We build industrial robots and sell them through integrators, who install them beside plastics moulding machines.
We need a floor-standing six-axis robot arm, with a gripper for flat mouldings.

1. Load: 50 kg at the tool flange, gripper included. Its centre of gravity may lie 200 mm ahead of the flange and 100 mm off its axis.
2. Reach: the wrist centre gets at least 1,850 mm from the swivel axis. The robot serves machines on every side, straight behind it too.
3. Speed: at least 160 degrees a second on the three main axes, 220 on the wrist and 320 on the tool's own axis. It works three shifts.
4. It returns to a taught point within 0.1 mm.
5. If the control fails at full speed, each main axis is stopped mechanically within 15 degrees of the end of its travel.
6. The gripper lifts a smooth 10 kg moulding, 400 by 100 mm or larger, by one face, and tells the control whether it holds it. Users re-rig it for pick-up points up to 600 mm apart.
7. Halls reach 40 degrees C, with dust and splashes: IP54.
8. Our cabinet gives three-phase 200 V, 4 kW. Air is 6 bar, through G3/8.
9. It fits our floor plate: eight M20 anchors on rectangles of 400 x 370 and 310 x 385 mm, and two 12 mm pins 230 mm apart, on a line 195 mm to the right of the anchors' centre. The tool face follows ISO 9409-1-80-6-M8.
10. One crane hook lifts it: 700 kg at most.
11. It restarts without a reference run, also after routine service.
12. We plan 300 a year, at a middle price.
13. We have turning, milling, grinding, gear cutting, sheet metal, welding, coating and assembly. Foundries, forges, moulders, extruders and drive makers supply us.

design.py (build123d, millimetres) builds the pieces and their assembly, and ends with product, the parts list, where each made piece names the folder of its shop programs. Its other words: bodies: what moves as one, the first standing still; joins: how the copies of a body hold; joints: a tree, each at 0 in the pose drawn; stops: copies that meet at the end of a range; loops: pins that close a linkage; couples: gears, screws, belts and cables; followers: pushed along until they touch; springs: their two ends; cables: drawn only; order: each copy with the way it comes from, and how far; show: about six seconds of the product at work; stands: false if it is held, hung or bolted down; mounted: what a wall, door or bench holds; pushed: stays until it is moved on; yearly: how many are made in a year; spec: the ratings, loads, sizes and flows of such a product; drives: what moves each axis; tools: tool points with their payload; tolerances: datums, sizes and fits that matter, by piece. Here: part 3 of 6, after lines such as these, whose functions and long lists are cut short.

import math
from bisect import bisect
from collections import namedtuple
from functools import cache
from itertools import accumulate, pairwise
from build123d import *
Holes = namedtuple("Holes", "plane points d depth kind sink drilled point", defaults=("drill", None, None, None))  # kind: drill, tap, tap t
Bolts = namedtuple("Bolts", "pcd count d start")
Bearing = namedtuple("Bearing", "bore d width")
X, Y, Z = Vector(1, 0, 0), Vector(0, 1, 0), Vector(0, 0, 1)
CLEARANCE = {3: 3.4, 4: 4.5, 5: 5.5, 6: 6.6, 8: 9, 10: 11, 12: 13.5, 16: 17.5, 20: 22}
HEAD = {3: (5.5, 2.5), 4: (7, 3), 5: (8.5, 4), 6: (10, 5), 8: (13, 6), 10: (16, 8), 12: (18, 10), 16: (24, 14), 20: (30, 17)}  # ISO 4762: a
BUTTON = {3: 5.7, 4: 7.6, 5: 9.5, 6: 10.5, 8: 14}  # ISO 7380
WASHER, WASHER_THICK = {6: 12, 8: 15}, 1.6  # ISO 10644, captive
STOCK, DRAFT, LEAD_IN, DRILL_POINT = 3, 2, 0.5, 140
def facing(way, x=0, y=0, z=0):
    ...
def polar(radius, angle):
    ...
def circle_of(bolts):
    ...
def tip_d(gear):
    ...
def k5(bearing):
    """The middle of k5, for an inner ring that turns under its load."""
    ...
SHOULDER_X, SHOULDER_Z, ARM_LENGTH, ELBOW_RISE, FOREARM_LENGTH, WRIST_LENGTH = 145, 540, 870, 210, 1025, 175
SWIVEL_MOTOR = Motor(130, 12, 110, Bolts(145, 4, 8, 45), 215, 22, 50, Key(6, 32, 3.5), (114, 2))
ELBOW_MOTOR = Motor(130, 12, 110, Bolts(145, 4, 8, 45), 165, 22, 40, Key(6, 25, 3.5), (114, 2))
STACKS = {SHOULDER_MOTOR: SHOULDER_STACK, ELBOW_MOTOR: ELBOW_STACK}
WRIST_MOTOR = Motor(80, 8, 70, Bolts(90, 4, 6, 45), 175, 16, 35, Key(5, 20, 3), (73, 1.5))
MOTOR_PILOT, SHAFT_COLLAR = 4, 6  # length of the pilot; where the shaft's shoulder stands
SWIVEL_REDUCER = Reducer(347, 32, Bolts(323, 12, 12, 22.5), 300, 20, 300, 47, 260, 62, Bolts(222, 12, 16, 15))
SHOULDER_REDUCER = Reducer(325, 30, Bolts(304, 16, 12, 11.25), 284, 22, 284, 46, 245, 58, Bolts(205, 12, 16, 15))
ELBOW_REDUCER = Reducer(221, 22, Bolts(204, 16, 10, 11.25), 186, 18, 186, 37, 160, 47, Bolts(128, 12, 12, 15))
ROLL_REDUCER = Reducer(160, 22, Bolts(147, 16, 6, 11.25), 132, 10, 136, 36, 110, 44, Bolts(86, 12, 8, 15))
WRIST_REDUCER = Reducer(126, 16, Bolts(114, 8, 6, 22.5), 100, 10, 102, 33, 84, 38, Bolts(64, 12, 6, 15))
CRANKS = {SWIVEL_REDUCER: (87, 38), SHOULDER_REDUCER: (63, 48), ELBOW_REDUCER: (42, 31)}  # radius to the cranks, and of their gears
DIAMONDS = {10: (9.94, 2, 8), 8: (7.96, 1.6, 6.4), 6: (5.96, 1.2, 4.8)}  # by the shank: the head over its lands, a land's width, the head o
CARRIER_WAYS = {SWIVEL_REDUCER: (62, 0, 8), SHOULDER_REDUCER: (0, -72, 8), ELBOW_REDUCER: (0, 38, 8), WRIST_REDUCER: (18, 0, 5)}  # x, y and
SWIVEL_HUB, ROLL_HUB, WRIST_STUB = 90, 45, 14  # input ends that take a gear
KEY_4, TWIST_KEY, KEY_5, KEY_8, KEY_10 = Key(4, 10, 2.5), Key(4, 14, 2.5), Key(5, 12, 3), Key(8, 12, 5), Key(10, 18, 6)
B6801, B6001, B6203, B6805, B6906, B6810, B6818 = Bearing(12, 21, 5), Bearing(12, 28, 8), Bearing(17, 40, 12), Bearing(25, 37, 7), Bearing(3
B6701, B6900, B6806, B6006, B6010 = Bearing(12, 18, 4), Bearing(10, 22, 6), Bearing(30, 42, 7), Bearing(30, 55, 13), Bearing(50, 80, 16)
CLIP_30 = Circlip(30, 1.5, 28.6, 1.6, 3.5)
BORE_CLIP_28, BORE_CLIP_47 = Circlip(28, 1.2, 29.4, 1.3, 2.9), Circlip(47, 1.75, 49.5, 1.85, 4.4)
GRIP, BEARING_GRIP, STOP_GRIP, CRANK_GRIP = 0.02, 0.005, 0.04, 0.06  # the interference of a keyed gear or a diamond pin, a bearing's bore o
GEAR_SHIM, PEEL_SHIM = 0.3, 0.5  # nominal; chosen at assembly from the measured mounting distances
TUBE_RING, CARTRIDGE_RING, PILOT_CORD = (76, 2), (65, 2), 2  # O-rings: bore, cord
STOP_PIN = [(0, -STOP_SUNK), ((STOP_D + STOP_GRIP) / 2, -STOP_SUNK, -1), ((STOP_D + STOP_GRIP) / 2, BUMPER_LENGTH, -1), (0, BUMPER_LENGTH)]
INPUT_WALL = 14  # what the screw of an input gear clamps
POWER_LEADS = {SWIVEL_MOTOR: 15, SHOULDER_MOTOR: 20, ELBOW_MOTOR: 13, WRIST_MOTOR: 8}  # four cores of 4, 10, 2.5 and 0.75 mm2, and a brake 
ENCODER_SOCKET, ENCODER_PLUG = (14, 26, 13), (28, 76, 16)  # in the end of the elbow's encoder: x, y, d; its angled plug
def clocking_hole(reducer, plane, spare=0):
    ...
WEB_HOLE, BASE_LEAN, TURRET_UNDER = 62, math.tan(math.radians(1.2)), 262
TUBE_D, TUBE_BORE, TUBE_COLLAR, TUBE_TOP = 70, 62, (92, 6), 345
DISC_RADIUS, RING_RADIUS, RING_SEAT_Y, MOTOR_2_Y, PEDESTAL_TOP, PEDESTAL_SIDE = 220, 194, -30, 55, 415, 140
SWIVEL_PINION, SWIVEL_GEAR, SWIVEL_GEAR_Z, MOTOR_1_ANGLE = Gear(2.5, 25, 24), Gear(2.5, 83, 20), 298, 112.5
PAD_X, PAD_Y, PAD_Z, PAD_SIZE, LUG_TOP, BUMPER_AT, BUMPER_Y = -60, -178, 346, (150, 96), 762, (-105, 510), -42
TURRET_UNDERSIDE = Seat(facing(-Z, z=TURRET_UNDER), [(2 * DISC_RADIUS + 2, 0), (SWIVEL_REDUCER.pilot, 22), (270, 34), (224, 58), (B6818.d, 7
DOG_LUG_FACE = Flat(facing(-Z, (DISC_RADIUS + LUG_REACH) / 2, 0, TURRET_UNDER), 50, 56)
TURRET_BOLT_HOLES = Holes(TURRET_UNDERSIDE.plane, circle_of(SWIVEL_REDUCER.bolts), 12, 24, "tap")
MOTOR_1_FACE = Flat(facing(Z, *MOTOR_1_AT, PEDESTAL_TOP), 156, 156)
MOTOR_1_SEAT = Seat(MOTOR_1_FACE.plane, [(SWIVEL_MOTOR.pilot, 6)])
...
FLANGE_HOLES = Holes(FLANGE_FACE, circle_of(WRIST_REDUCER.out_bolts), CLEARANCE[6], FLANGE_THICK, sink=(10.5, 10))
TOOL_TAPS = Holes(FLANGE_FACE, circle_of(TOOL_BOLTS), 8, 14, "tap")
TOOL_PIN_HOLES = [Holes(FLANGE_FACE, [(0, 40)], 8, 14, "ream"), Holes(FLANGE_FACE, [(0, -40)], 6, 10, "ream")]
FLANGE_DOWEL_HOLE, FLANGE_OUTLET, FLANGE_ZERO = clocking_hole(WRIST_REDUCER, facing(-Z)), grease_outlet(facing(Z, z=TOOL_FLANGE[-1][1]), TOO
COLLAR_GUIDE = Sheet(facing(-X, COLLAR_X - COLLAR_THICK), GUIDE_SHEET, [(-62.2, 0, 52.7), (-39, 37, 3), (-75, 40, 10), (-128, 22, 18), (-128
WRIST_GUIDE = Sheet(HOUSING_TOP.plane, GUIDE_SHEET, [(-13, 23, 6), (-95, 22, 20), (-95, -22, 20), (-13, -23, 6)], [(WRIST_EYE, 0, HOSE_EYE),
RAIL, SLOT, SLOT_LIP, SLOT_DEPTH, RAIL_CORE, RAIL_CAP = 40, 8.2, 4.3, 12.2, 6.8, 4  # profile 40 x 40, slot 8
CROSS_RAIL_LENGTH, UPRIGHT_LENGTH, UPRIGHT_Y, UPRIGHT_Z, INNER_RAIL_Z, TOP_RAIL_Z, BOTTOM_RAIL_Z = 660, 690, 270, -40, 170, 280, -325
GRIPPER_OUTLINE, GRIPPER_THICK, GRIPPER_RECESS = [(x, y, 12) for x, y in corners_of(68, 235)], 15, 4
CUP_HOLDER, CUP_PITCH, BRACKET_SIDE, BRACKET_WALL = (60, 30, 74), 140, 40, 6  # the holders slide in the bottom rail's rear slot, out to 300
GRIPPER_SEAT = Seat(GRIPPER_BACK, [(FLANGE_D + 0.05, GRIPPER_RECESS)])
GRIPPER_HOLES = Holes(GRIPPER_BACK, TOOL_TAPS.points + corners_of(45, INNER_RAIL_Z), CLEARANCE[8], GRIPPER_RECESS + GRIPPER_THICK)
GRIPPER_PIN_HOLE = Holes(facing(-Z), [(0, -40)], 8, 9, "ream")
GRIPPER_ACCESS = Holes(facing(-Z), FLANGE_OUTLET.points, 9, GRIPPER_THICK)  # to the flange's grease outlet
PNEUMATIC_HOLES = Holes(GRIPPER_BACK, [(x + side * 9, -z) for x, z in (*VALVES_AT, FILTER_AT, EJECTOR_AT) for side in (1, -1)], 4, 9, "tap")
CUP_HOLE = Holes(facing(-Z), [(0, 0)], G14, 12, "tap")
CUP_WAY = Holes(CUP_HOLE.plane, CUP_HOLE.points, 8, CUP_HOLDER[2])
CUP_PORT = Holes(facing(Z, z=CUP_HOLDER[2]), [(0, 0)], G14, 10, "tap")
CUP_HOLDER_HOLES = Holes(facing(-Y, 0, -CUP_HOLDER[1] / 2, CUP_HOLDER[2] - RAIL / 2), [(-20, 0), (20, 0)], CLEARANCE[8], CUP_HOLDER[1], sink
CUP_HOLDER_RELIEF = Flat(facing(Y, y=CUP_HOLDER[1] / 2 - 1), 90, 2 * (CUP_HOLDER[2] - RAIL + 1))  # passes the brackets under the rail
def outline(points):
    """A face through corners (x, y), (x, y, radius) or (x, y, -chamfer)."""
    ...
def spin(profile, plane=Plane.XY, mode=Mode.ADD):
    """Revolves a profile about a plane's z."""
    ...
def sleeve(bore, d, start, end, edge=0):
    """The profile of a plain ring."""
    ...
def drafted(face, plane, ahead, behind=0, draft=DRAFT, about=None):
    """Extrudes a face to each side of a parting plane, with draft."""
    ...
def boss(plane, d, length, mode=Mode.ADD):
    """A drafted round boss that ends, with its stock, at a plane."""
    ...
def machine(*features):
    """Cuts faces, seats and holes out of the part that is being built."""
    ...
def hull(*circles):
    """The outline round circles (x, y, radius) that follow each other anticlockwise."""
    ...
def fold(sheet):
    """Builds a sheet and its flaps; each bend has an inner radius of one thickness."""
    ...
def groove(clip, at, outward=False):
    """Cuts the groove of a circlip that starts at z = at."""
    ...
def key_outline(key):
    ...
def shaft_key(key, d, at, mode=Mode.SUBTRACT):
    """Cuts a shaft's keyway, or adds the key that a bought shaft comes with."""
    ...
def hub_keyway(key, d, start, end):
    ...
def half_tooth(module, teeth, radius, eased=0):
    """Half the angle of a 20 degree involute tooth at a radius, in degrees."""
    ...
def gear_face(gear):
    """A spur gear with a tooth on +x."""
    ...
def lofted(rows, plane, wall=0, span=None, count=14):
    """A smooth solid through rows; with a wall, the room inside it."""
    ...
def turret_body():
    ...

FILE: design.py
@cache
def turret_room():
    with BuildPart() as room:
        spin([(0, 12), (144, 12), (144, -19), (131, -19), (131, -31), (108, -31), (108, -55), (54, -55), (54, -67), (34, -67), (34, -110), (0, -110)], TURRET_UNDERSIDE.plane)
        spin([(0, 20), (50, 20), (50, -72, 3), (37, -72), (37, SWIVEL_GEAR_Z - 5 - PEDESTAL_TOP, 4), (0, SWIVEL_GEAR_Z - 5 - PEDESTAL_TOP)], MOTOR_1_SEAT.plane)
    return room.part


def make_turret():
    with BuildPart() as turret:
        add(turret_body())
        add(turret_room(), mode=Mode.SUBTRACT)
        machine(TURRET_UNDERSIDE, DOG_LUG_FACE, RING_SEAT, MOTOR_2_SEAT, MOTOR_1_FACE, MOTOR_1_SEAT, PAD_FACE, BUMPER_SEAT, EYE_SEAT, PINION_SEAT, SWIVEL_GREASE_SEAT)
        machine(TURRET_BOLT_HOLES, RING_HOLES, MOTOR_1_HOLES, MOTOR_2_HOLES, MOTOR_GUARD_HOLES, PAD_HOLES, PAD_PIN_HOLES, EYE_HOLE)
        machine(SWIVEL_GREASE_HOLE, SHOULDER_GREASE_HOLES, SHOULDER_GREASE_WAYS, BUFFER_HOLE, *TURRET_ZEROS)
    return turret.part


def make_stop_pin():
    with BuildPart() as pin:
        spin(STOP_PIN)
    return pin.part


def make_motor_guard():
    with BuildPart() as guard:
        fold(MOTOR_GUARD)
    return guard.part


# ================================================================ lower arm
ARM_PLANE = Plane((0, 0, 0), x_dir=Z, z_dir=Y)


@cache
def arm_body():
    with BuildPart() as body:
        add(lofted(ARM_ROWS, ARM_PLANE))
        for z, radius, reducer, seat, outside in ((0, HUB_RADIUS, SHOULDER_REDUCER, HUB_Y, HUB_OUTSIDE), (ARM_LENGTH, HEAD_RADIUS, ELBOW_REDUCER, HEAD_Y, HEAD_OUTSIDE)):
            relief, pilot, rim = reducer.out_bolts.pcd / 2 - 20, reducer.out / 2 - STOCK, seat + 5 + STOCK
            spin([(0, seat - 3), (relief, seat - 3), (relief + 2, seat + 2.5), (pilot - 1, seat + 2.5), (pilot, rim), (radius - 2, rim, 9), (radius, ARM_PARTING + 1), (radius - 2, outside - STOCK, 10), (0, outside - STOCK)], facing(Y, z=z))
        spin(CRANK_BOSS, facing(Y, -CRANK_RADIUS))
        drafted(outline(STOP_BOSS), Plane.XZ.offset(91), 0, 44)
        drafted(outline(ARM_PAD), Plane.XZ.offset(20 - ARM_PAD_Y), 0, 20, 6)
        for z in CLIP_STATIONS:
            drafted(outline([(CLIP_X - STOCK - 1, z - 13, 3), (-55, z - 18), (-55, z + 18), (CLIP_X - STOCK - 1, z + 13, 3)]), Plane.XZ.offset(-ARM_PARTING - 0.5), 16, 24)
        boss(SIDE_CLIP_SEAT.plane, CLIP_BOSS_D, 16)
    return body.part


@cache
def arm_room():
    """The wells of the two bolt circles, and the hollow between them."""
    with BuildPart() as room:
        add(lofted(ARM_ROWS, ARM_PLANE, ARM_WALL, ARM_ROOM))
        drafted(outline(STOP_HOLLOW), Plane.XZ.offset(105), 0, 46)
        spin([(0, -16), (CORE_PLUG[0] / 2 - 2, -16), (CORE_PLUG[0] / 2 - 4, 35), (0, 35)], CORE_SEAT.plane)  # bears the core's middle
        for z, radius, floor, outside in ((0, 120, HUB_FLOOR, HUB_OUTSIDE), (ARM_LENGTH, 80, HEAD_FLOOR, HEAD_OUTSIDE)):
            spin([(0, floor), (radius, floor, 4), (radius + 2, outside - STOCK), (radius - 1, outside - 65), (0, outside - 65)], facing(Y, z=z))
        for x, y, z, width, height in ((25, -139, 85, 90, 26), (0, -152, ARM_ROOM[1] - 20, 80, 32)):
            with BuildSketch(facing(Z, x, y, z)):
                SlotOverall(width, height)
            extrude(amount=100)
        spin(CRANK_BOSS, facing(Y, -CRANK_RADIUS), Mode.SUBTRACT)
    return room.part


def make_lower_arm():
    with BuildPart() as arm:
        add(arm_body())
        add(arm_room(), mode=Mode.SUBTRACT)
        machine(HUB_SEAT, HEAD_SEAT, HUB_RIM, HEAD_RIM, *CLIP_FACES, SIDE_CLIP_SEAT)
        spin(CRANK_BOSS, facing(Y, -CRANK_RADIUS))
        machine(CRANK_SEAT, HUB_HOLES, HEAD_HOLES, HUB_COVER_HOLES, HEAD_COVER_HOLES, CLIP_HOLES, SIDE_CLIP_HOLE)
        machine(CORE_SEAT, CRANK_BOLT_HOLE, HUB_DOWEL_HOLE, HEAD_DOWEL_HOLE, *ARM_ZEROS, *ARM_DRAIN_WELLS, *ARM_DRAIN_PORTS)
    return arm.part


def make_hub_cover():
    with BuildPart() as cover:
        fold(HUB_COVER)
    return cover.part


def make_head_cover():
    with BuildPart() as cover:
        fold(HEAD_COVER)
    return cover.part


# ================================================================ balancer
@cache
def cradle_body():
    """Drawn across the barrel: a beam, the two cheeks and the foot."""
    parting = facing(X, TRUNNION_X)
    with BuildPart() as cradle:
        extrude(parting * outline(CRADLE_BEAM), 40, both=True, taper=DRAFT)
        for side, foot in ((1, [(x, PAD_Z - SHOULDER_Z - z, 10) for x, z in ((-66, 34), (0, 36), (66, 34))]), (-1, [(-24, -112, 16), (0, -113, 16), (24, -112, 16)])):
            seat = CRADLE_SEATS[side < 0].plane
            ridge = [(0, STOCK + 2), (85, STOCK - 1), (85, 3 - CRADLE_WALL), (0, -CRADLE_WALL), (-85, 3 - CRADLE_WALL), (-85, STOCK - 1)]
            cheek = Solid.extrude(Plane(seat.origin + Y * 40, x_dir=X, z_dir=-Y) * hull((0, 0, CRADLE_RADIUS), *foot), -Y * 80)
            slab = Solid.extrude(Plane(seat.origin + Z * side * 300, x_dir=X, z_dir=X.cross(seat.z_dir)) * outline(ridge), -Z * side * 600)
            add(cheek & slab)
        drafted(outline([(PAD_Y - CRADLE_WALL - 6, PAD_Z - 48, 4), (PAD_Y + 1, PAD_Z - 48), (PAD_Y + 1, PAD_Z + 48), (PAD_Y - CRADLE_WALL - 6, PAD_Z + 48, 4)]), parting, 74, 74, 1)
    return cradle.part


def make_cradle():
    with BuildPart() as cradle:
        add(cradle_body())
        machine(CRADLE_FOOT, *CRADLE_SEATS, *CRADLE_TAPS, CRADLE_HOLES, CRADLE_PIN_HOLES)
    return cradle.part


@cache
def barrel_body():
    with BuildPart() as body:
        spin(BARREL_SKIN)
        for seat in BARREL_SEATS:
            boss(seat.plane, 70, 18)
    return body.part

def make_barrel():
    with BuildPart() as barrel:
        add(barrel_body())
        spin(BARREL_ROOM, mode=Mode.SUBTRACT)
        machine(BARREL_MOUTH, ROD_SEAT, *BARREL_SEATS, BARREL_HOLES)
    return barrel.part


@cache
def cap_room():
    with BuildPart() as room:
        spin(CAP_ROOM)
        for x, y in JACK_HOLES.points:
            spin([(0, 0), (JACK_BOSS_D / 2 + 1, 0), (JACK_BOSS_D / 2, -JACK_HOLES.depth, 2), (0, -JACK_HOLES.depth)], facing(Z, x, y, JACK_HOLES.plane.origin.Z), Mode.SUBTRACT)
    return room.part


def make_barrel_cap():
    with BuildPart() as cap:
        spin(CAP_SKIN)
        add(cap_room(), mode=Mode.SUBTRACT)
        machine(CAP_FACE, CAP_SPIGOT, CAP_VENT, CAP_HOLES, JACK_HOLES)
    return cap.part


def make_trunnion_pin():
    with BuildPart() as pin:
        spin(TRUNNION_PIN)
        with Locations(Plane.XY.offset(TRUNNION_FLANGE[1])), Locations(circle_of(TRUNNION_BOLTS)):
            CounterSinkHole(CLEARANCE[8] / 2, 9, TRUNNION_FLANGE[1], 90)
    return pin.part


def make_crank_pin():
    with BuildPart() as pin:
        spin(CRANK_PIN)
        machine(CRANK_THREAD, CRANK_END_THREAD)
    return pin.part


def make_balancer_rod():
    with BuildPart() as rod:
        spin(ROD)
        for d, start, end in ROD_RELIEFS:
            spin(sleeve(d, ROD_THREAD + 2, start, end), mode=Mode.SUBTRACT)
    return rod.part


def make_rod_eye():
    with BuildPart() as eye:
        extrude(hull(*EYE_OUTLINE), EYE_WIDTH, dir=Z)
        machine(EYE_BORE, EYE_THREAD, EYE_GREASE_HOLE)
    return eye.part


def make_spring_plate():
    with BuildPart() as plate:
        spin(PISTON)
    return plate.part


def make_spring(spring, length=SPRING_LENGTH):
    wire, outside = spring[:2]
    with BuildPart() as coil:
        spin(sleeve(outside - 2 * wire, outside, 0, length))
    return coil.part


def make_outer_spring():
    return make_spring(OUTER_SPRING)


def make_inner_spring():
    return make_spring(INNER_SPRING)


def make_core_spring():
    return make_spring(CORE_SPRING, SPRING_LENGTH - SPRING_STEP)


# ================================================================ elbow
@cache
def elbow_body():
    parting = Plane.XZ.offset(-ELBOW_PARTING)
    with BuildPart() as body:
        # the gear case, with round edges along the forearm
        rear, front, top, bottom = CASE_REAR - 5.5, CASE_FRONT + 5.5, CASE_TOP + 5.5, ELBOW_RISE + CASE_OUTLINE[2][1] - 1
        extrude(parting * outline([(rear, bottom), (front, bottom), (front, top), (rear, top)]), 150, both=True, taper=1.1)
        extrude(facing(X, 0, 0, ELBOW_RISE) * outline([(y, z + math.copysign(9, z), 24) for y, z, _ in CASE_OUTLINE]), 400, mode=Mode.INTERSECT)
        spin(ELBOW_RING, ELBOW_PLANE)
        drafted(outline(ELBOW_BODY), parting, ELBOW_PARTING - ELBOW_RIGHT, ELBOW_LEFT + STOCK - ELBOW_PARTING, about=(CASE_REAR + 35, 20))
        drafted(outline(ELBOW_WEB), parting, 18, 14)
        drafted(outline(CONDUIT_HUMP), parting, ELBOW_PARTING - ELBOW_RIGHT, 40)
        for seat in (*STOP_SEATS, CONDUIT_WAY):
            boss(seat.plane, BOSS_D, ELBOW_RIGHT + 8 - seat.plane.origin.Y)
    return body.part


@cache
def gear_room():
    with BuildPart() as room:
        with BuildSketch(facing(X, CASE_FLOOR, 0, ELBOW_RISE)) as plan:
            Circle(tip_d(ROLL_GEAR) / 2 + 4)
            with Locations(WRIST_MOTORS_AT):
                Circle(30)
            fillet(plan.vertices(), 6)
        extrude(amount=CASE_FRONT - CASE_FLOOR + 45)
        boss(CENTRE_TAIL_SEAT.plane, TAIL_BOSS_D, 8, Mode.SUBTRACT)
    return room.part


@cache
def junction_room():
    with BuildPart() as room:
        extrude(Plane.XZ.offset(-ELBOW_RIGHT - ELBOW_WALL) * outline(ELBOW_HOLLOW), ELBOW_LEFT - ELBOW_RIGHT - 2 * ELBOW_WALL, dir=Y)
        extrude(Plane.XZ.offset(-ELBOW_RIGHT - ELBOW_WALL) * outline(CONDUIT_ROOM), 58, dir=Y)
        for plane, window in ((JUNCTION_PLANE, JUNCTION_WINDOW), (USER_PLANE, USER_WINDOW)):
            with BuildSketch(plane.offset(-20)):
                RectangleRounded(*window)
            extrude(amount=65)
    return room.part


def make_elbow_housing():
    with BuildPart() as housing:
        add(elbow_body())
        add([gear_room(), junction_room()], mode=Mode.SUBTRACT)
        machine(ELBOW_SEAT, MOTOR_3_SEAT, *CASE_BACK, CASE_FACE, CASE_ROOF, JUNCTION_FACE, *WRIST_MOTOR_SEATS, CENTRE_TAIL_SEAT, *STOP_SEATS, CONDUIT_WAY)
        machine(ELBOW_HOLES, MOTOR_3_HOLES, *WRIST_MOTOR_HOLES, CASE_HOLES, CASE_PIN_HOLES, ELBOW_GUARD_HOLES, JUNCTION_HOLES, USER_HOLES)
        machine(ELBOW_GREASE_HOLE, CASE_GREASE_HOLE, JUNCTION_EARTH, ELBOW_ZERO)
    return housing.part


def make_roll_plate():
    with BuildPart() as plate:
        extrude(outline(CASE_OUTLINE), ROLL_PLATE_THICK, dir=Z)
        machine(ROLL_SEAT, ROLL_PINION_SEAT, ROLL_PLATE_HOLES, ROLL_OUT_HOLES, ROLL_PIN_HOLES, ROLL_DOWEL_HOLE, ROLL_ZERO)
    return plate.part


def make_junction_cover():
    with BuildPart() as cover:
        fold(JUNCTION_COVER)
    return cover.part


@cache
def user_box_shell(wall, front):
    """The box's outside, or with a wall the room in it."""
    with BuildPart() as shell:
        with BuildSketch(Plane.XY.offset(-STOCK)):
            RectangleRounded(USER_BOX[0] - 2 * wall, USER_BOX[1] - 2 * wall, 14 - wall)
        extrude(amount=USER_LENGTH + 40, taper=1.5)
        split(bisect_by=USER_FRONT.offset(front), keep=Keep.BOTTOM)
    return shell.part


@cache
def user_box_body():
    with BuildPart() as body:
        add(user_box_shell(0, STOCK))
        with BuildSketch(Plane.XY.offset(-STOCK)):
            with Locations((-12, 10)):
                RectangleRounded(136, 122, 10)
        extrude(amount=USER_FLANGE + STOCK + 1, taper=DRAFT)
        with BuildSketch(Plane.XY):
            with Locations((USER_SIDE.plane.origin.X + 6, 0)):
                RectangleRounded(20, 44, 4)
        extrude(amount=USER_SIDE.plane.origin.Z + 21, taper=1.5)
    return body.part


def user_box_room():
    return user_box_shell(USER_WALL, -9)


def make_user_box():
    with BuildPart() as box:
        add(user_box_body())
        add(user_box_room(), mode=Mode.SUBTRACT)
        machine(USER_FACE, USER_BACK, USER_SIDE, *USER_PORTS, USER_FEET)
    return box.part


def make_elbow_guard():
    with BuildPart() as guard:
        fold(ELBOW_GUARD)
    return guard.part


# ================================================================ spur gears
Wheel = namedtuple("Wheel", "gear at key bore hub length well journal housed", defaults=(None, None, False))  # teeth from z = at; a hub from z = 0; well: a counterbore (d, from) for the end washer, or if housed for a bearing; journal: (d, from, to) for a bearing
WRIST_PINION_BORE = WRIST_MOTOR.reach - SHAFT_COLLAR + 2


def wrist_pinion(gear, x):
    at = x - 1 - CASE_REAR - SHAFT_COLLAR
    return Wheel(gear, at, WRIST_MOTOR.key, WRIST_MOTOR.shaft, 32, at + gear.width, (24, WRIST_PINION_BORE) if at + gear.width > WRIST_PINION_BORE else None)


SWIVEL_PINION_LENGTH, SWIVEL_PINION_BORE = PEDESTAL_TOP - SHAFT_COLLAR - SWIVEL_GEAR_Z + 2, SWIVEL_MOTOR.reach - SHAFT_COLLAR + 2
SWIVEL_TEETH_AT, ROLL_PINION_LENGTH = SWIVEL_PINION_LENGTH - SWIVEL_PINION.width, CASE_FRONT + B6806.width - CASE_REAR - SHAFT_COLLAR
WHEELS = {
    "Swivel pinion": Wheel(SWIVEL_PINION, SWIVEL_TEETH_AT, SWIVEL_MOTOR.key, SWIVEL_MOTOR.shaft, 48, SWIVEL_PINION_LENGTH, (34, SWIVEL_PINION_BORE), (k5(B6010), SWIVEL_TEETH_AT - B6010.width, SWIVEL_TEETH_AT)),
    "Swivel gear": Wheel(SWIVEL_GEAR, 0, KEY_10, SWIVEL_HUB, 98, SWIVEL_GEAR.width + 1),
    "Roll pinion": wrist_pinion(ROLL_PINION, ROLL_GEAR_X)._replace(length=ROLL_PINION_LENGTH, journal=(k5(B6806), ROLL_PINION_LENGTH - B6806.width, ROLL_PINION_LENGTH)),
    "Bend pinion": wrist_pinion(BEND_PINION, BEND_GEAR_X),
    "Twist pinion": wrist_pinion(TWIST_PINION, TWIST_GEAR_X),
    "Roll gear": Wheel(ROLL_GEAR, ROLL_HUB_FRONT - ROLL_GEAR_X - ROLL_GEAR.width, KEY_8, ROLL_HUB - 2 * GRIP, ROLL_GEAR_HUB, ROLL_HUB_FRONT - REAR_BEARING_X, (B6006.d, 16), housed=True),
    "Bend gear": Wheel(BEND_GEAR, 1, KEY_5, B6006.bore - GRIP, 40, REAR_BEARING_X - BEND_GEAR_X + 1),
    "Twist gear": Wheel(TWIST_GEAR, 1, TWIST_KEY, B6801.bore - GRIP, 22, HOLLOW_REAR - GEAR_SHIM - TWIST_GEAR_X + 1),  # its press fit alone holds 40 N m, against the motor's 11
    "Side spur": Wheel(SIDE_SPUR, 0, KEY_5, WRIST_STUB - GRIP, 17, HOUSING_FRONT - SPUR_X),
    "Flange spur": Wheel(FLANGE_SPUR, SPUR_X - SPUR_BEARING_X, KEY_5, WRIST_STUB - GRIP, 28.5, TOOL_SEAT_X - WRIST_REDUCER.pilot_length - 1 - SPUR_BEARING_X, journal=(k5(B6805), 0, B6805.width))}


def wheel_profile(wheel, stock=0):
    """The turned blank of a gear; stock is left on its seats for grinding."""
    tip, end, bore = tip_d(wheel.gear) / 2, wheel.at + wheel.gear.width, wheel.bore / 2 - stock
    seat, *span = wheel.journal or (0,)
    points = [(bore, 0, -0.3)]
    for start, stop in pairwise(sorted({0, wheel.at, end, wheel.length, *span})):
        if start == wheel.at:
            points += [(tip, start), (tip, stop)]
        elif [start, stop] == span:
            points += [(seat / 2 + stock, start, -0.3 * (start < end)), (seat / 2 + stock, stop, -0.3 * (start > end))]
        else:
            points += [(wheel.hub / 2, start), (wheel.hub / 2, stop, 1 if 8 < stop == wheel.at else 0)]
    if not wheel.well:
        return points + [(bore, wheel.length, -0.3)]
    well = wheel.well[0] / 2 - stock * wheel.housed
    return points + [(well, wheel.length, -LEAD_IN * wheel.housed), (well, wheel.well[1]), (bore, wheel.well[1])]


def make_wheel(name):
    wheel = WHEELS[name]
    with BuildPart() as part:
        extrude(gear_face(wheel.gear), wheel.length, dir=Z)
        spin([(r + 1 if r == tip_d(wheel.gear) / 2 else r, *rest) for r, *rest in wheel_profile(wheel)], mode=Mode.INTERSECT)
        hub_keyway(wheel.key, wheel.bore, 0, wheel.length)
    return part.part


def make_swivel_pinion():
    return make_wheel("Swivel pinion")


def make_swivel_gear():
    return make_wheel("Swivel gear")


def make_roll_pinion():
    return make_wheel("Roll pinion")


def make_bend_pinion():
    return make_wheel("Bend pinion")


def make_twist_pinion():
    return make_wheel("Twist pinion")


def make_roll_gear():
    return make_wheel("Roll gear")


def make_bend_gear():
    return make_wheel("Bend gear")


def make_twist_gear():
    return make_wheel("Twist gear")


def make_side_spur():
    return make_wheel("Side spur")


def make_flange_spur():
    return make_wheel("Flange spur")


# ================================================================ forearm
def make_forearm():
    with BuildPart() as forearm:
        spin(FOREARM_SKIN)
        spin(FOREARM_ROOM, mode=Mode.SUBTRACT)
        machine(FOREARM_SEAT, COLLAR_SEAT, FLANGE_BACK, COLLAR_BACK, FOREARM_HOLES, COLLAR_HOLES, COLLAR_PIN_HOLE, ROLL_OUTLET, FOREARM_ZERO)
    return forearm.part


def make_hollow_shaft():
    with BuildPart() as shaft:
        spin(HOLLOW_SHAFT)
        with Locations((0, 0, HOLLOW_REAR), (0, 0, HOLLOW_FRONT)):
            Cylinder(STEADY_SEAT / 2, 2 * STEADY_DEPTH, mode=Mode.SUBTRACT)
        for at in HOLLOW_CLIPS:
            groove(CLIP_30, at)
        for at in HOLLOW_KEYS:
            shaft_key(KEY_5, HOLLOW_D, at)
    return shaft.part


def make_centre_shaft():
    with BuildPart() as shaft:
        spin(CENTRE_SHAFT)
        for d, start, end in CENTRE_RELIEFS:
            spin(sleeve(d, CENTRE_D + 2, start, end), mode=Mode.SUBTRACT)
        for key, d, at in CENTRE_KEYS:
            shaft_key(key, d, at)
    return shaft.part


def make_cartridge():
    with BuildPart() as cartridge:
        spin(CARTRIDGE)
        groove(BORE_CLIP_47, NOSE_BEARING_X + B6906.width, outward=True)
        spin(sleeve(CARTRIDGE_RING[0], CARTRIDGE_PILOT + 2, CARTRIDGE_RING_X, CARTRIDGE_RING_X + RING_SLOT), mode=Mode.SUBTRACT)
    return cartridge.part


# ================================================================ wrist
@cache
def wrist_skin():
    with BuildPart() as body:
        add(lofted([(x, -w, w, -h, h, 2, 0) for x, w, h in NECK_ROWS], Plane.XY))
        spin(NECK_COLLAR, facing(X))
        spin(WRIST_BARREL, facing(Y))
    return body.part


@cache
def wrist_room():
    with BuildPart() as room:
        spin(NECK_ROOM, facing(X))
        spin(BARREL_HOLLOW, facing(Y))
    return room.part


def make_wrist_body():
    with BuildPart() as body:
        add(wrist_skin())
        add(wrist_room(), mode=Mode.SUBTRACT)
        machine(NECK_SEAT, NECK_TUNNEL, BEND_SEAT, CROSS_SEAT, WRIST_SPIGOT, NECK_HOLES, NECK_PIN_HOLE, BEND_SEAT_HOLES, NECK_GREASE_HOLE, WRIST_ZERO)
        spin(sleeve(B6001.d - 2, BORE_CLIP_28.groove, -CROSS_CLIP_Y - 0.05, -CROSS_CLIP_Y + BORE_CLIP_28.slot - 0.05), facing(-Y), Mode.SUBTRACT)
    return body.part


@cache
def bend_housing_body():
    with BuildPart() as body:
        padded = [(y + STOCK, z, r) if y > 0 else (y, z, r) for y, z, r in HOUSING_OUTLINE]
        extrude(facing(X, 60) * hull(*padded[:3], (CHEEK_Y + STOCK - 29, 0, 30), *padded[3:]), 60, dir=X)
        extrude(Plane.XZ * outline(HOUSING_WEDGE + [(x, -z) for x, z in HOUSING_WEDGE[-2:0:-1]]), 130, both=True, mode=Mode.INTERSECT)
        spin(HOUSING_HUB, facing(Y))
        spin(HOUSING_ARM, facing(X, y=SIDE_Y))
    return body.part

def make_bend_housing():
    with BuildPart() as housing:
        add(bend_housing_body())
        machine(HOUSING_FACE, HOUSING_SIDE, *SPUR_ROOMS, SIDE_SEAT, SPUR_SEAT, HOUSING_SEAT, HOUSING_TOP)
        machine(HOUSING_HOLES, HOUSING_PIN_HOLES, CHEEK_TAPS, CHEEK_PIN_SEATS, BRACKET_HOLES, WRIST_GREASE_HOLE)
    return housing.part


@cache
def cheek_body():
    with BuildPart() as cheek:
        drafted(hull(*CHEEK_OUTLINE), facing(Y, y=CHEEK_Y - STOCK), CHEEK_OUTSIDE - CHEEK_Y + 2 * STOCK)
    return cheek.part


def make_cheek():
    with BuildPart() as cheek:
        add(cheek_body())
        machine(CHEEK_FACE, CHEEK_BACK, CHEEK_SEAT, CHEEK_OUT_HOLES, CHEEK_HOLES, CHEEK_PIN_HOLES, CHEEK_DOWEL_HOLE, CHEEK_OUTLET, CHEEK_ZERO)
    return cheek.part


def make_flange_plate():
    with BuildPart() as plate:
        extrude(hull(*HOUSING_OUTLINE), PLATE_THICK, dir=Z)
        machine(PLATE_BORE, PLATE_BEARING_SEAT, PLATE_HOLES, PLATE_TAPS, PLATE_PIN_HOLES, PLATE_ZERO)
        with Locations((0, 0, PLATE_THICK)):
            CounterSinkHole(WRIST_REDUCER.pilot / 2, WRIST_REDUCER.pilot / 2 + RING_LEAD[0] * math.tan(math.radians(RING_LEAD[1])), RING_LEAD[0], 2 * RING_LEAD[1])
    return plate.part


def make_seal_sleeve():
    with BuildPart() as part:
        spin(SEAL_SLEEVE)
    return part.part


def make_cross_shaft():
    with BuildPart() as shaft:
        spin(CROSS_SHAFT)
        for at in CROSS_KEYS:
            shaft_key(KEY_4, B6001.bore, at)
    return shaft.part


def make_side_shaft():
    with BuildPart() as shaft:
        spin(SIDE_SHAFT)
        for key, d, at in SIDE_KEYS:
            shaft_key(key, d, at)
    return shaft.part


def make_tool_flange():
    with BuildPart() as flange:
        spin(TOOL_FLANGE)
        machine(FLANGE_HOLES, TOOL_TAPS, *TOOL_PIN_HOLES, FLANGE_DOWEL_HOLE, FLANGE_OUTLET, FLANGE_ZERO)
    return flange.part


def make_collar_guide():
    with BuildPart() as guide:
        fold(COLLAR_GUIDE)
    return guide.part


def make_wrist_guide():
    with BuildPart() as guide:
        fold(WRIST_GUIDE)
    return guide.part


# ================================================================ gripper
def make_gripper_plate():
    with BuildPart() as plate:
        extrude(Plane.XY.offset(-GRIPPER_RECESS) * outline(GRIPPER_OUTLINE), GRIPPER_RECESS + GRIPPER_THICK, dir=Z)
        machine(GRIPPER_SEAT, GRIPPER_HOLES, GRIPPER_PIN_HOLE, GRIPPER_ACCESS, PNEUMATIC_HOLES)
    return plate.part


def rail_outline():
    """Four slotted sides; each quarter runs from one corner to the next."""
    half, lip = RAIL / 2, RAIL / 2 - SLOT_LIP
    slot = [(half, SLOT / 2), (lip, SLOT / 2), (lip, 10), (lip - 2.5, 10), (half - SLOT_DEPTH, 4.6)]
    quarter = [(half, -half + 2), *[(x, -y) for x, y in slot], *slot[::-1], (half, half - 2)]
    return [tuple(Vector(x, y).rotate(Axis.Z, 90 * k))[:2] for k in range(4) for x, y in quarter]


def make_rail(length):
    with BuildPart() as rail:
        extrude(Plane.XY.offset(-length / 2) * outline(rail_outline()), length, dir=Z)
        Cylinder(RAIL_CORE / 2, length, mode=Mode.SUBTRACT)
    return rail.part


def make_cross_rail():
    return make_rail(CROSS_RAIL_LENGTH)


def make_upright_rail():
    return make_rail(UPRIGHT_LENGTH)


def make_cup_holder():
    with BuildPart() as holder:
        Box(*CUP_HOLDER, align=(Align.CENTER, Align.CENTER, Align.MIN))
        machine(CUP_HOLE, CUP_WAY, CUP_PORT, CUP_HOLDER_HOLES, CUP_HOLDER_RELIEF)
    return holder.part


# ================================================================ servo motors: the shaft points along +z from the flange's face
MOTOR_BEARINGS = {16: Bearing(20, 42, 12), 22: Bearing(25, 52, 15), 35: Bearing(40, 80, 18)}  # by the shaft
MOTOR_SEALS = {16: Bearing(20, 30, 5), 22: Bearing(25, 35, 5), 35: Bearing(40, 52, 5)}  # keep the gears' grease from winding, brake and encoder


def motor_stations(motor):
    """Where the frame ends, and where the brake ends."""
    frame = 3 + 2 * (MOTOR_BEARINGS[motor.shaft].width + STACKS[motor].spare) + STACKS[motor].length if motor in STACKS else round(0.6 * motor.length)
    return -frame, -round(0.8 * motor.length)


def motor_plugs(motor):
    """The mouths of the power and brake plug, and of the encoder's plug."""
    return Vector(0, motor.side / 2 + 16, 22 - round(0.6 * motor.length)), Vector(0, 0.36 * motor.side + 14, (motor_stations(motor)[1] - motor.length) / 2)


def ring_groove(ring, plane):
    bore, cord = ring
    spin(sleeve(bore - 0.3 * cord, bore + 2.3 * cord, -0.78 * cord, 1), plane, Mode.SUBTRACT)


def motor_section(motor):
    with BuildSketch() as plan:
        RectangleRounded(motor.side - 4, motor.side - 4, 6)
        RegularPolygon(motor.bolts.pcd / 2, 4, major_radius=False, mode=Mode.INTERSECT)
        with Locations(circle_of(motor.bolts)):
            Circle(HEAD[motor.bolts.d][0] / 2 + 1.5, mode=Mode.SUBTRACT)
    return plan.sketch


def make_motor_frame(motor):
    end, bearing = motor_stations(motor)[0], MOTOR_BEARINGS[motor.shaft]
    mouth, seat, room, plug = MOTOR_SEALS[motor.shaft].d / 2, bearing.d / 2, 0.39 * motor.side, POWER_LEADS[motor] / 2 + 5
    with BuildPart() as frame:
        with BuildSketch():
            RectangleRounded(motor.side, motor.side, 0.08 * motor.side)
            with Locations(circle_of(motor.bolts)):
                Circle(CLEARANCE[motor.bolts.d] / 2, mode=Mode.SUBTRACT)
        extrude(amount=-motor.flange)
        extrude(motor_section(motor), end)
        spin(sleeve(bearing.bore, motor.pilot - 0.02, -1, MOTOR_PILOT, 0.5))
        spin([(0, -20), (plug + 2, -20), (plug + 2, -3), (plug, -3), (plug, 0), (0, 0)], facing(Y, *motor_plugs(motor)[0]))
        spin([(0, 5), (mouth, 5), (mouth, -3), (seat, -3), (seat, -3 - bearing.width), (room, -3 - bearing.width), (room, end + bearing.width), (seat, end + bearing.width), (seat, end), (0, end)], mode=Mode.SUBTRACT)
        if motor in STACKS:
            stack = STACKS[motor]
            spin(sleeve(stack.rotor, stack.d, end + bearing.width - stack.turns, -3 - bearing.width + stack.turns), mode=Mode.SUBTRACT)
        ring_groove(motor.ring, Plane.XY)
    return frame.part


def make_motor_stator(motor):
    end, bearing = motor_stations(motor)[0], MOTOR_BEARINGS[motor.shaft]
    with BuildPart() as stator:
        if motor in STACKS:
            rotor, d, length, turns, spare = STACKS[motor]
            rear = end + bearing.width + spare
            spin(sleeve(rotor + 1, d, rear, rear + length))
            spin(sleeve(rotor + 5, d - 8, rear - turns, rear + length + turns, 3))
        else:
            spin(sleeve(0.46 * motor.side + 1, 0.78 * motor.side, end + bearing.width + 3, -6 - bearing.width, 3))
    return stator.part


def make_motor_rotor(motor):
    (end, brake_end), bearing = motor_stations(motor), MOTOR_BEARINGS[motor.shaft]
    journal, disc = bearing.bore / 2 - 0.03, 0.3 * motor.side
    core, spare = (STACKS[motor].rotor / 2, STACKS[motor].spare) if motor in STACKS else (0.23 * motor.side, 6)
    with BuildPart() as rotor:
        spin([(0, motor.reach), (motor.shaft / 2, motor.reach, -0.5), (motor.shaft / 2, SHAFT_COLLAR), (journal, SHAFT_COLLAR), (journal, -3.1 - bearing.width), (core, -3 - bearing.width - spare), (core, end + bearing.width + spare),
              (journal, end + bearing.width + 0.1), (journal, end - 6), (disc, end - 6), (disc, end - 11), (6, end - 11), (6, brake_end - 8), (disc - 6, brake_end - 8), (disc - 6, brake_end - 10), (0, brake_end - 10)])
        shaft_key(motor.key, motor.shaft, motor.reach - 3 - motor.key.length / 2, Mode.ADD)
        machine(shaft_thread(motor))
    return rotor.part


def shaft_thread(motor):
    return Holes(facing(Z, z=motor.reach), [(0, 0)], *((5, 14) if motor == WRIST_MOTOR else (8, 23)), "tap")


def make_motor_brake(motor):
    end, brake_end = motor_stations(motor)
    with BuildPart() as brake:
        extrude(Plane.XY.offset(end) * motor_section(motor), brake_end - end)
        spin([(0, end), (0.25 * motor.side - 3, end), (0.25 * motor.side - 3, end - 5.8), (0.3 * motor.side + 1, end - 5.8), (0.3 * motor.side + 1, end - 11.2), (7, end - 11.2), (7, brake_end), (0, brake_end)], mode=Mode.SUBTRACT)
    return brake.part


def make_motor_encoder(motor):
    start, r = motor_stations(motor)[1], 0.36 * motor.side
    with BuildPart() as encoder:
        spin([(0, start - 12), (r - 4, start - 12), (r - 4, start), (r, start), (r, -motor.length, 5), (0, -motor.length)])
        if motor == ELBOW_MOTOR:
            machine(Holes(facing(-Z, z=-motor.length), [ENCODER_SOCKET[:2]], ENCODER_SOCKET[2], 8))
        else:
            spin([(0, -16), (8, -16), (8, -3), (6.5, -3), (6.5, 0), (0, 0)], facing(Y, *motor_plugs(motor)[1]))
    return encoder.part


def make_encoder_plug():
    """Its nose points to -z, and its lead leaves along +y."""
    with BuildPart() as plug:
        with BuildSketch(), Locations((0, ENCODER_PLUG[1] / 2 - 14)):
            RectangleRounded(*ENCODER_PLUG[:2], 5)
        extrude(amount=ENCODER_PLUG[2])
        fillet(plug.edges().group_by(Axis.Z)[-1], 3)
        spin([(0, -8), (ENCODER_SOCKET[2] / 2, -8, -0.5), (ENCODER_SOCKET[2] / 2, 0), (0, 0)])
    return plug.part


def make_ring(bore, d, width, edge=0):
    with BuildPart() as ring:
        spin(sleeve(bore, d, 0, width, edge))
    return ring.part


# ================================================================ cycloidal reducers: the case's flange seats on z = 0, the output looks along +z
Inside = namedtuple("Inside", "seat bore wide first second seal")
ECCENTRIC, INPUT_COLLAR, CRANK_GEAR_WIDTH, PILOT_RING_Z = 1, 1.5, 10, -4
INPUT_BORES = {SWIVEL_REDUCER: 46, SHOULDER_REDUCER: 14, ELBOW_REDUCER: 10, ROLL_REDUCER: 26, WRIST_REDUCER: 13}
OUT_DEPTHS = {SWIVEL_REDUCER: 30, SHOULDER_REDUCER: 30, ELBOW_REDUCER: 21, ROLL_REDUCER: 18, WRIST_REDUCER: 12}
OUT_RINGS = {SWIVEL_REDUCER: (180, 3), SHOULDER_REDUCER: (170, 3), ELBOW_REDUCER: (105, 2), ROLL_REDUCER: (100, 2), WRIST_REDUCER: (50, 2)}  # inside the bolt circle, but for the roll reducer, whose screws have their heads in the grease


def inside_of(reducer):
    """Outside, bore and width of the two main bearings, where they begin, and where the lip seal begins."""
    wide = round(0.055 * reducer.pilot)
    seat, seal = round(0.92 * reducer.pilot - 2), reducer.body_end - round(0.025 * reducer.pilot + 2)
    return Inside(seat, seat - 2 * wide, wide, 1 - reducer.pilot_length, seal - 1 - wide, seal)


def posts_of(reducer):
    """Where the carrier's posts stand, and their radius."""
    outer, inner = inside_of(reducer).bore / 2, INPUT_BORES[reducer]
    return circle_of(Bolts(outer + inner + 2, 3 if reducer in CRANKS else 6, 0, 60)), 0.22 * (outer - inner)


def cranks_of(reducer):
    return circle_of(Bolts(2 * CRANKS[reducer][0], 3, 0, 0)) if reducer in CRANKS else []


def crank_radius(reducer):
    return round(0.042 * reducer.pilot)


def case_holes(reducer):
    tapped = reducer == ROLL_REDUCER
    return Holes(facing(-Z), [(x, -y) for x, y in circle_of(reducer.bolts)], reducer.bolts.d if tapped else CLEARANCE[reducer.bolts.d], reducer.thick, "tap through" if tapped else "drill")


def output_holes(reducer):
    return Holes(facing(Z, z=reducer.out_z), circle_of(reducer.out_bolts), reducer.out_bolts.d, OUT_DEPTHS[reducer], "tap")


def pilot_ring(reducer):
    """The O-ring that the case comes with, squeezed by a quarter in its seat."""
    return reducer.pilot - 1.5 * PILOT_CORD, PILOT_CORD


def make_reducer_case(reducer):
    inside, start = inside_of(reducer), -reducer.pilot_length
    pins = (inside.bore + inside.wide) / 2
    with BuildPart() as case:
        spin([(inside.seat / 2, start), (reducer.pilot / 2 - 0.02, start, -0.5), (reducer.pilot / 2 - 0.02, 0), (reducer.flange / 2, 0, -0.5), (reducer.flange / 2, reducer.thick, -0.5), (reducer.body / 2, reducer.thick),
              (reducer.body / 2, reducer.body_end, -0.5), (inside.seat / 2, reducer.body_end), (inside.seat / 2, inside.second), (pins, inside.second), (pins, inside.first + inside.wide), (inside.seat / 2, inside.first + inside.wide)])
        if reducer == ROLL_REDUCER:  # closed at its rear, but for the ways of the spent grease
            spin([(17, start - 1.8), (reducer.pilot / 2 - 2, start - 1.8), (reducer.pilot / 2 - 2, start), (inside.seat / 2, start), (inside.seat / 2, start - 0.3), (17, start - 0.3)])
            with Locations((0, 0, start)), PolarLocations(inside.seat / 2, 4):
                Cylinder(6, 2, align=(Align.CENTER, Align.CENTER, Align.MAX), mode=Mode.SUBTRACT)
        spin(sleeve(pilot_ring(reducer)[0], reducer.pilot + 2, PILOT_RING_Z - RING_SLOT / 2, PILOT_RING_Z + RING_SLOT / 2), mode=Mode.SUBTRACT)
        machine(case_holes(reducer))
    return case.part


def make_reducer_carrier(reducer):
    inside, (posts, post) = inside_of(reducer), posts_of(reducer)
    journal, way = inside.bore / 2 - 0.04, INPUT_BORES[reducer]
    opening = {SWIVEL_REDUCER: TUBE_D / 2 + 0.03, WRIST_REDUCER: 0}.get(reducer, way)
    with BuildPart() as carrier:
        spin([(way, -reducer.pilot_length), (journal, -reducer.pilot_length), (journal, inside.first + inside.wide), (way, inside.first + inside.wide)])
        spin([(opening, inside.second), (journal, inside.second), (journal, inside.seal - 0.9), (reducer.out / 2 - 0.02, inside.seal - 0.9), (reducer.out / 2 - 0.02, reducer.out_z, -0.5), (opening, reducer.out_z)])
        with BuildSketch(Plane.XY.offset(inside.first + 1)), Locations(posts):
            Circle(post)
        extrude(amount=inside.second - inside.first)
        for x, y in cranks_of(reducer):
            spin([(0, -30), (crank_radius(reducer), -30), (crank_radius(reducer), inside.second + 10), (0, inside.second + 10)], facing(Z, x, y), Mode.SUBTRACT)
        machine(output_holes(reducer), clocking_hole(reducer, output_holes(reducer).plane, 1))
        if reducer in CARRIER_WAYS:
            machine(Holes(output_holes(reducer).plane, [CARRIER_WAYS[reducer][:2]], CARRIER_WAYS[reducer][2], reducer.out_z - inside.second))
        ring_groove(OUT_RINGS[reducer], output_holes(reducer).plane)
        if reducer == SWIVEL_REDUCER:
            ring_groove(TUBE_RING, output_holes(reducer).plane)
    return carrier.part


def make_reducer_disc(reducer):
    """One of the two lobed discs, about its own centre; the lobes aren't drawn."""
    inside, (posts, post) = inside_of(reducer), posts_of(reducer)
    with BuildPart() as disc:
        with BuildSketch():
            Circle((inside.bore + inside.wide) / 2 - ECCENTRIC - 0.3)
            Circle(INPUT_BORES[reducer] + ECCENTRIC + INPUT_COLLAR + 0.1, mode=Mode.SUBTRACT)
            for points, radius in ((posts, post), (cranks_of(reducer), crank_radius(reducer))):
                for point in points:
                    with Locations(point):
                        Circle(radius + ECCENTRIC, mode=Mode.SUBTRACT)
            if reducer in CRANKS:  # a window before the carrier's grease way
                with Locations(CARRIER_WAYS[reducer][:2]):
                    Circle(CARRIER_WAYS[reducer][2] / 2 + ECCENTRIC, mode=Mode.SUBTRACT)
        extrude(amount=(inside.second - inside.first - inside.wide) / 2 - 0.7)
    return disc.part


def make_reducer_crank(reducer):
    gear, back = CRANKS[reducer][1], -reducer.pilot_length - 2
    with BuildPart() as crank:
        spin([(0, back - CRANK_GEAR_WIDTH), (gear, back - CRANK_GEAR_WIDTH, -0.5), (gear, back, -0.5), (crank_radius(reducer), back), (crank_radius(reducer), inside_of(reducer).second + 10), (0, inside_of(reducer).second + 10)])
    return crank.part


def make_input_gear(reducer, motor, gap):
    """The input gear of a main reducer, keyed to a motor whose flange stands gap behind the seat."""
    sun, back, start = CRANKS[reducer][0] - CRANKS[reducer][1] - 0.3, -reducer.pilot_length - 3 - CRANK_GEAR_WIDTH, SHAFT_COLLAR - gap
    with BuildPart() as gear:
        spin([(motor.shaft / 2, start, -0.5), (motor.shaft / 2 + 10, start, -1), (motor.shaft / 2 + 10, back), (sun, back), (sun, -reducer.pilot_length - 1), (INPUT_BORES[reducer] - 0.05, -reducer.pilot_length - 1),
              (INPUT_BORES[reducer] - 0.05, inside_of(reducer).second + 8), (0, inside_of(reducer).second + 8), (0, motor.reach - gap + 0.5), (motor.shaft / 2, motor.reach - gap + 0.5)])
        hub_keyway(motor.key, motor.shaft, start, motor.reach - gap)
        end = inside_of(reducer).second + 8
        machine(Holes(facing(Z, z=end), [(0, 0)], CLEARANCE[8], end - motor.reach + gap, sink=(14, end - motor.reach + gap - INPUT_WALL)))
    return gear.part


def make_hollow_input(reducer, bore, hub, shoulder, at, gear, key, beyond):
    """The hollow input of axis 1 or 4, with the seat and key for a gear that begins at z = at and lies away from the reducer."""
    way, journal = math.copysign(1, at), INPUT_BORES[reducer] - 0.05
    start = inside_of(reducer).second - 0.2 if way < 0 else -reducer.pilot_length
    end = at + way * (gear.width + beyond)
    with BuildPart() as part:
        spin([(bore / 2, start), (journal, start), (journal, at - way * 13), (shoulder / 2, at - way * 13), (shoulder / 2, at), (hub / 2, at), (hub / 2, end, -0.5), (bore / 2, end)])
        shaft_key(key, hub, at + way * gear.width / 2, Mode.ADD)
    return part.part


def make_swivel_input():
    return make_hollow_input(SWIVEL_REDUCER, 74, SWIVEL_HUB, 97, TURRET_UNDER - SWIVEL_GEAR_Z, SWIVEL_GEAR, KEY_10, 1 + B6818.width)


def make_roll_input():
    return make_hollow_input(ROLL_REDUCER, 33, ROLL_HUB, 51.8, FOREARM_REAR - ROLL_HUB_FRONT, ROLL_GEAR, KEY_8, 3)


def make_wrist_input():
    shoulder, journal, inside = -WRIST_REDUCER.pilot_length - 1, INPUT_BORES[WRIST_REDUCER] - 0.05, inside_of(WRIST_REDUCER)
    start, end = inside.first + inside.wide + 0.1, inside.second - 0.1
    with BuildPart() as shaft:
        spin([(0, -25.5), (WRIST_STUB / 2, -25.5, -0.5), (WRIST_STUB / 2, shoulder), (journal, shoulder), (journal, start), (journal + INPUT_COLLAR, start), (journal + INPUT_COLLAR, end), (0, end)])
        shaft_key(KEY_5, WRIST_STUB, -18.5, Mode.ADD)
    return shaft.part


def make_bevel(bevel):
    """A straight mitre gear about its apex, with a tooth and the keyway on +x."""
    m, r = bevel.module, bevel.module * bevel.teeth / 2
    toe = 1 - bevel.width / (r * math.sqrt(2))
    cone = lambda height, size=1: ((r + height / math.sqrt(2)) * size, (r - height / math.sqrt(2)) * size)
    bore, nose, step = (bevel.bore - GRIP) / 2, bevel.nose[0] / 2, bevel.back - bevel.nose[1]
    back_radius, teeth = r * math.sqrt(2), bevel.teeth * math.sqrt(2)
    flank = [polar(back_radius + h, 180 / teeth - half_tooth(m, teeth, back_radius + h) + 0.05 / m) for h in (-1.25 * m, -0.4 * m, 0.4 * m, 1.3 * m)]
    corners = [(cone(u - back_radius)[0], v, cone(u - back_radius)[1]) for u, v in flank + [(u, -v) for u, v in flank[::-1]]]
    gap = Solid.make_loft([Wire.make_polygon([Vector(*p) * size for p in corners]) for size in (toe - 0.1, 1.1)], ruled=True)
    with BuildPart() as gear:
        spin([(bore, cone(-1.6 * m, toe)[1]), cone(-1.6 * m, toe), cone(m, toe), cone(m), cone(-2.2 * m), (bevel.hub / 2, cone(-2.2 * m)[1]), (bevel.hub / 2, step), (nose, step), (nose, bevel.back - GEAR_SHIM), (bore, bevel.back - GEAR_SHIM)])
        add([Rot(0, 0, (k + 0.5) * 360 / bevel.teeth) * gap for k in range(bevel.teeth)], mode=Mode.SUBTRACT)
        hub_keyway(bevel.key, bevel.bore, 0, bevel.back)
    return gear.part


def shim_size(bevel):
    return bevel.bore, math.ceil(bevel.nose[0]), GEAR_SHIM


def make_gear_shim(bevel):
    bore, d, thick = shim_size(bevel)
    with BuildPart() as shim:
        spin(sleeve(bore + 0.1, d, 0, thick))
        if bevel == BIG_BEVEL_GEAR:  # passes the key that the reducer comes with
            hub_keyway(bevel.key._replace(width=bevel.key.width + 0.2, sunk=bevel.key.sunk + 0.4), bore, 0, thick)
    return shim.part


# ================================================================ standard parts
@cache
def make_screw(standard, d, length):
    """ISO 4762 cap screws, ISO 10644 cap screws with a captive washer, ISO 7380 button, ISO 4026 set and ISO 10642 countersunk screws."""
    head, key = HEAD[d]
    if standard == "ISO4762":
        top, crown = d, [(d / 2, 0), (head / 2, 0), (head / 2, d, -0.1 * d)]
    elif standard == "ISO10644":
        top, length = d + WASHER_THICK, length - WASHER_THICK
        crown = [(d / 2, 0), (WASHER[d] / 2, 0), (WASHER[d] / 2, WASHER_THICK), (head / 2, WASHER_THICK), (head / 2, top, -0.1 * d)]
    elif standard == "ISO4026":
        top, key, crown = 0, d / 2, [(d / 2, 0)]
    elif standard == "ISO7380":
        top, key, crown = 0.55 * d, 0.62 * d, [(d / 2, 0), (BUTTON[d] / 2, 0), (BUTTON[d] / 2, 0.08 * d), (0.68 * d, 0.38 * d), (0.4 * d, 0.55 * d)]
    else:
        top, key, crown = 0, 0.62 * d, [(d / 2, -0.62 * d), (1.12 * d, 0)]
    with BuildPart() as screw:
        spin([(0, -length), (d / 2, -length, -min(0.1 * d, 0.6)), *crown, (0, top)])
        with BuildSketch(Plane.XY.offset(top)):
            RegularPolygon(key / 2, 6, major_radius=False)
        extrude(amount=-0.55 * (top or 0.6 * d), mode=Mode.SUBTRACT)
    return screw.part


def make_nut(thread, flats, height):
    with BuildPart() as nut:
        with BuildSketch():
            RegularPolygon(flats / 2, 6, major_radius=False)
            Circle(thread / 2, mode=Mode.SUBTRACT)
        extrude(amount=height)
    return nut.part


def make_lock_nut():
    with BuildPart() as nut:
        add(make_nut(ROD_THREAD, 30, 18))
        spin([(ROD_THREAD / 2, 18), (14.1, 18), (14.1, 24, -2), (ROD_THREAD / 2, 24)])
    return nut.part


@cache
def make_dowel(d, length):
    with BuildPart() as dowel:
        spin([(0, 0), (d / 2, 0, -0.4), (d / 2, length, -0.4), (0, length)])
    return dowel.part


def make_diamond_pin(d, length):
    """Its round half is pressed in. Its head bears on two lands, at +y and -y, which stand square to the line to the pilot or the round dowel."""
    (head, land, tips), shank = DIAMONDS[d], (d + GRIP) / 2
    apex = math.sqrt(head ** 2 - land ** 2) / 2 * tips / (tips - land)
    with BuildPart() as pin:
        with BuildSketch():
            Circle(head / 2)
            Polygon((tips / 2, 0), (0, apex), (-tips / 2, 0), (0, -apex), mode=Mode.INTERSECT)
        extrude(amount=length)
        Cylinder(shank, length / 2, align=(Align.CENTER, Align.CENTER, Align.MIN))
        spin([(0, 0), (shank, 0, -0.4), (shank, length, -1), (0, length)], mode=Mode.INTERSECT)
    return pin.part


def balls_of(bearing):
    """The diameter of the balls' circle, and of a ball."""
    return (bearing.bore + bearing.d) / 2, 0.275 * (bearing.d - bearing.bore)


def make_race(bearing, bore, d):
    pitch, ball = balls_of(bearing)
    with BuildPart() as ring:
        spin(sleeve(bore, d, 0, bearing.width, 0.2))
        with Locations((0, 0, bearing.width / 2)):
            Torus(pitch / 2, ball / 2 + 0.02, mode=Mode.SUBTRACT)
    return ring.part


def make_inner_ring(bearing):
    pitch, ball = balls_of(bearing)
    return make_race(bearing, bearing.bore - BEARING_GRIP, pitch - 0.6 * ball)


def make_outer_ring(bearing):
    pitch, ball = balls_of(bearing)
    return make_race(bearing, pitch + 0.6 * ball, bearing.d)


def make_ball_cage(bearing):
    pitch, ball = balls_of(bearing)
    with BuildPart() as cage:
        spin(sleeve(pitch - 0.3 * ball, pitch + 0.3 * ball, bearing.width / 2 - 0.2 * ball, bearing.width / 2 + 0.2 * ball))
        with Locations((0, 0, bearing.width / 2)), PolarLocations(pitch / 2, min(int(1.7 * pitch / ball), 16)):
            Sphere(ball / 2)
    return cage.part


def make_roller_inner_ring():
    """About its middle, with a rib at each side."""
    r, half = (EYE_BEARING.bore - BEARING_GRIP) / 2, EYE_BEARING.width / 2
    with BuildPart() as ring:
        spin(sleeve(2 * r, 41, -half, half, 0.5))
        spin(sleeve(37, 42, 4 - half, half - 4), mode=Mode.SUBTRACT)
    return ring.part


def make_roller_outer_ring():
    """About its middle, with its grease groove and hole; the two rows of rollers and the seals are drawn in one with it"""
    half, rows = EYE_RING_WIDTH / 2, EYE_BEARING.width / 2 - 4.05
    with BuildPart() as ring:
        spin(sleeve(41.1, EYE_BEARING.d, -half, half, 0.3))
        spin(sleeve(37.04, 42, -rows, rows))
        spin(sleeve(EYE_BEARING.d - 2, EYE_BEARING.d + 1, -2, 2), mode=Mode.SUBTRACT)
        machine(Holes(facing(-Y, y=-EYE_BEARING.d / 2), [(0, 0)], 2.5, 9))
    return ring.part


def make_lip_seal(seal, preload=0):
    """The lip is drawn into its shaft by the share preload of the seal's height."""
    r, outer, w = seal.bore / 2, seal.d / 2, seal.width
    wall, lip = 0.25 * (outer - r), r - preload * (outer - r)
    with BuildPart() as part:
        spin([(r + wall, 0), (outer, 0), (outer, w, -0.3), (outer - wall, w), (outer - wall, 0.3 * w), (r + 2 * wall, 0.3 * w), (r + 1.6 * wall, 0.85 * w), (lip, 0.8 * w), (lip, 0.65 * w), (r + wall, 0.4 * w)])
    return part.part


def make_o_ring(ring):
    with BuildPart() as part:
        Torus((ring[0] + ring[1]) / 2, ring[1] / 2)
    return part.part


def make_circlip(clip):
    """Drawn sprung into its groove, with its gap at -y."""
    other = clip.groove + 2 * clip.wide * (1 if clip.groove < clip.d else -1)
    with BuildPart() as part:
        spin(sleeve(*sorted((clip.groove, other)), 0, clip.thick))
        Box(0.16 * clip.d, clip.d, 3 * clip.thick, align=(Align.CENTER, Align.MAX, Align.CENTER), mode=Mode.SUBTRACT)
    return part.part


def make_key(key):
    with BuildPart() as part:
        extrude(key_outline(key), key.width, dir=Z)
    return part.part


def make_stud(thread, length, profile, bore=0, hexagon=None):
    """A round fitting that seats on z = 0, with its thread pointing to -z."""
    with BuildPart() as part:
        spin([(bore / 2, -length), (thread / 2, -length, -0.4), (thread / 2, 0), *profile, (bore / 2, profile[-1][1])])
        if hexagon:
            with BuildSketch():
                RegularPolygon(hexagon[0] / 2, 6, major_radius=False)
                Circle(thread / 2 - 0.5, mode=Mode.SUBTRACT)
            extrude(amount=hexagon[1])
    return part.part


def make_grease_nipple():
    return make_stud(6, 5.5, [(3, 3), (2.2, 5), (3.2, 8), (2, 10.5)], 1.5, (7, 3))
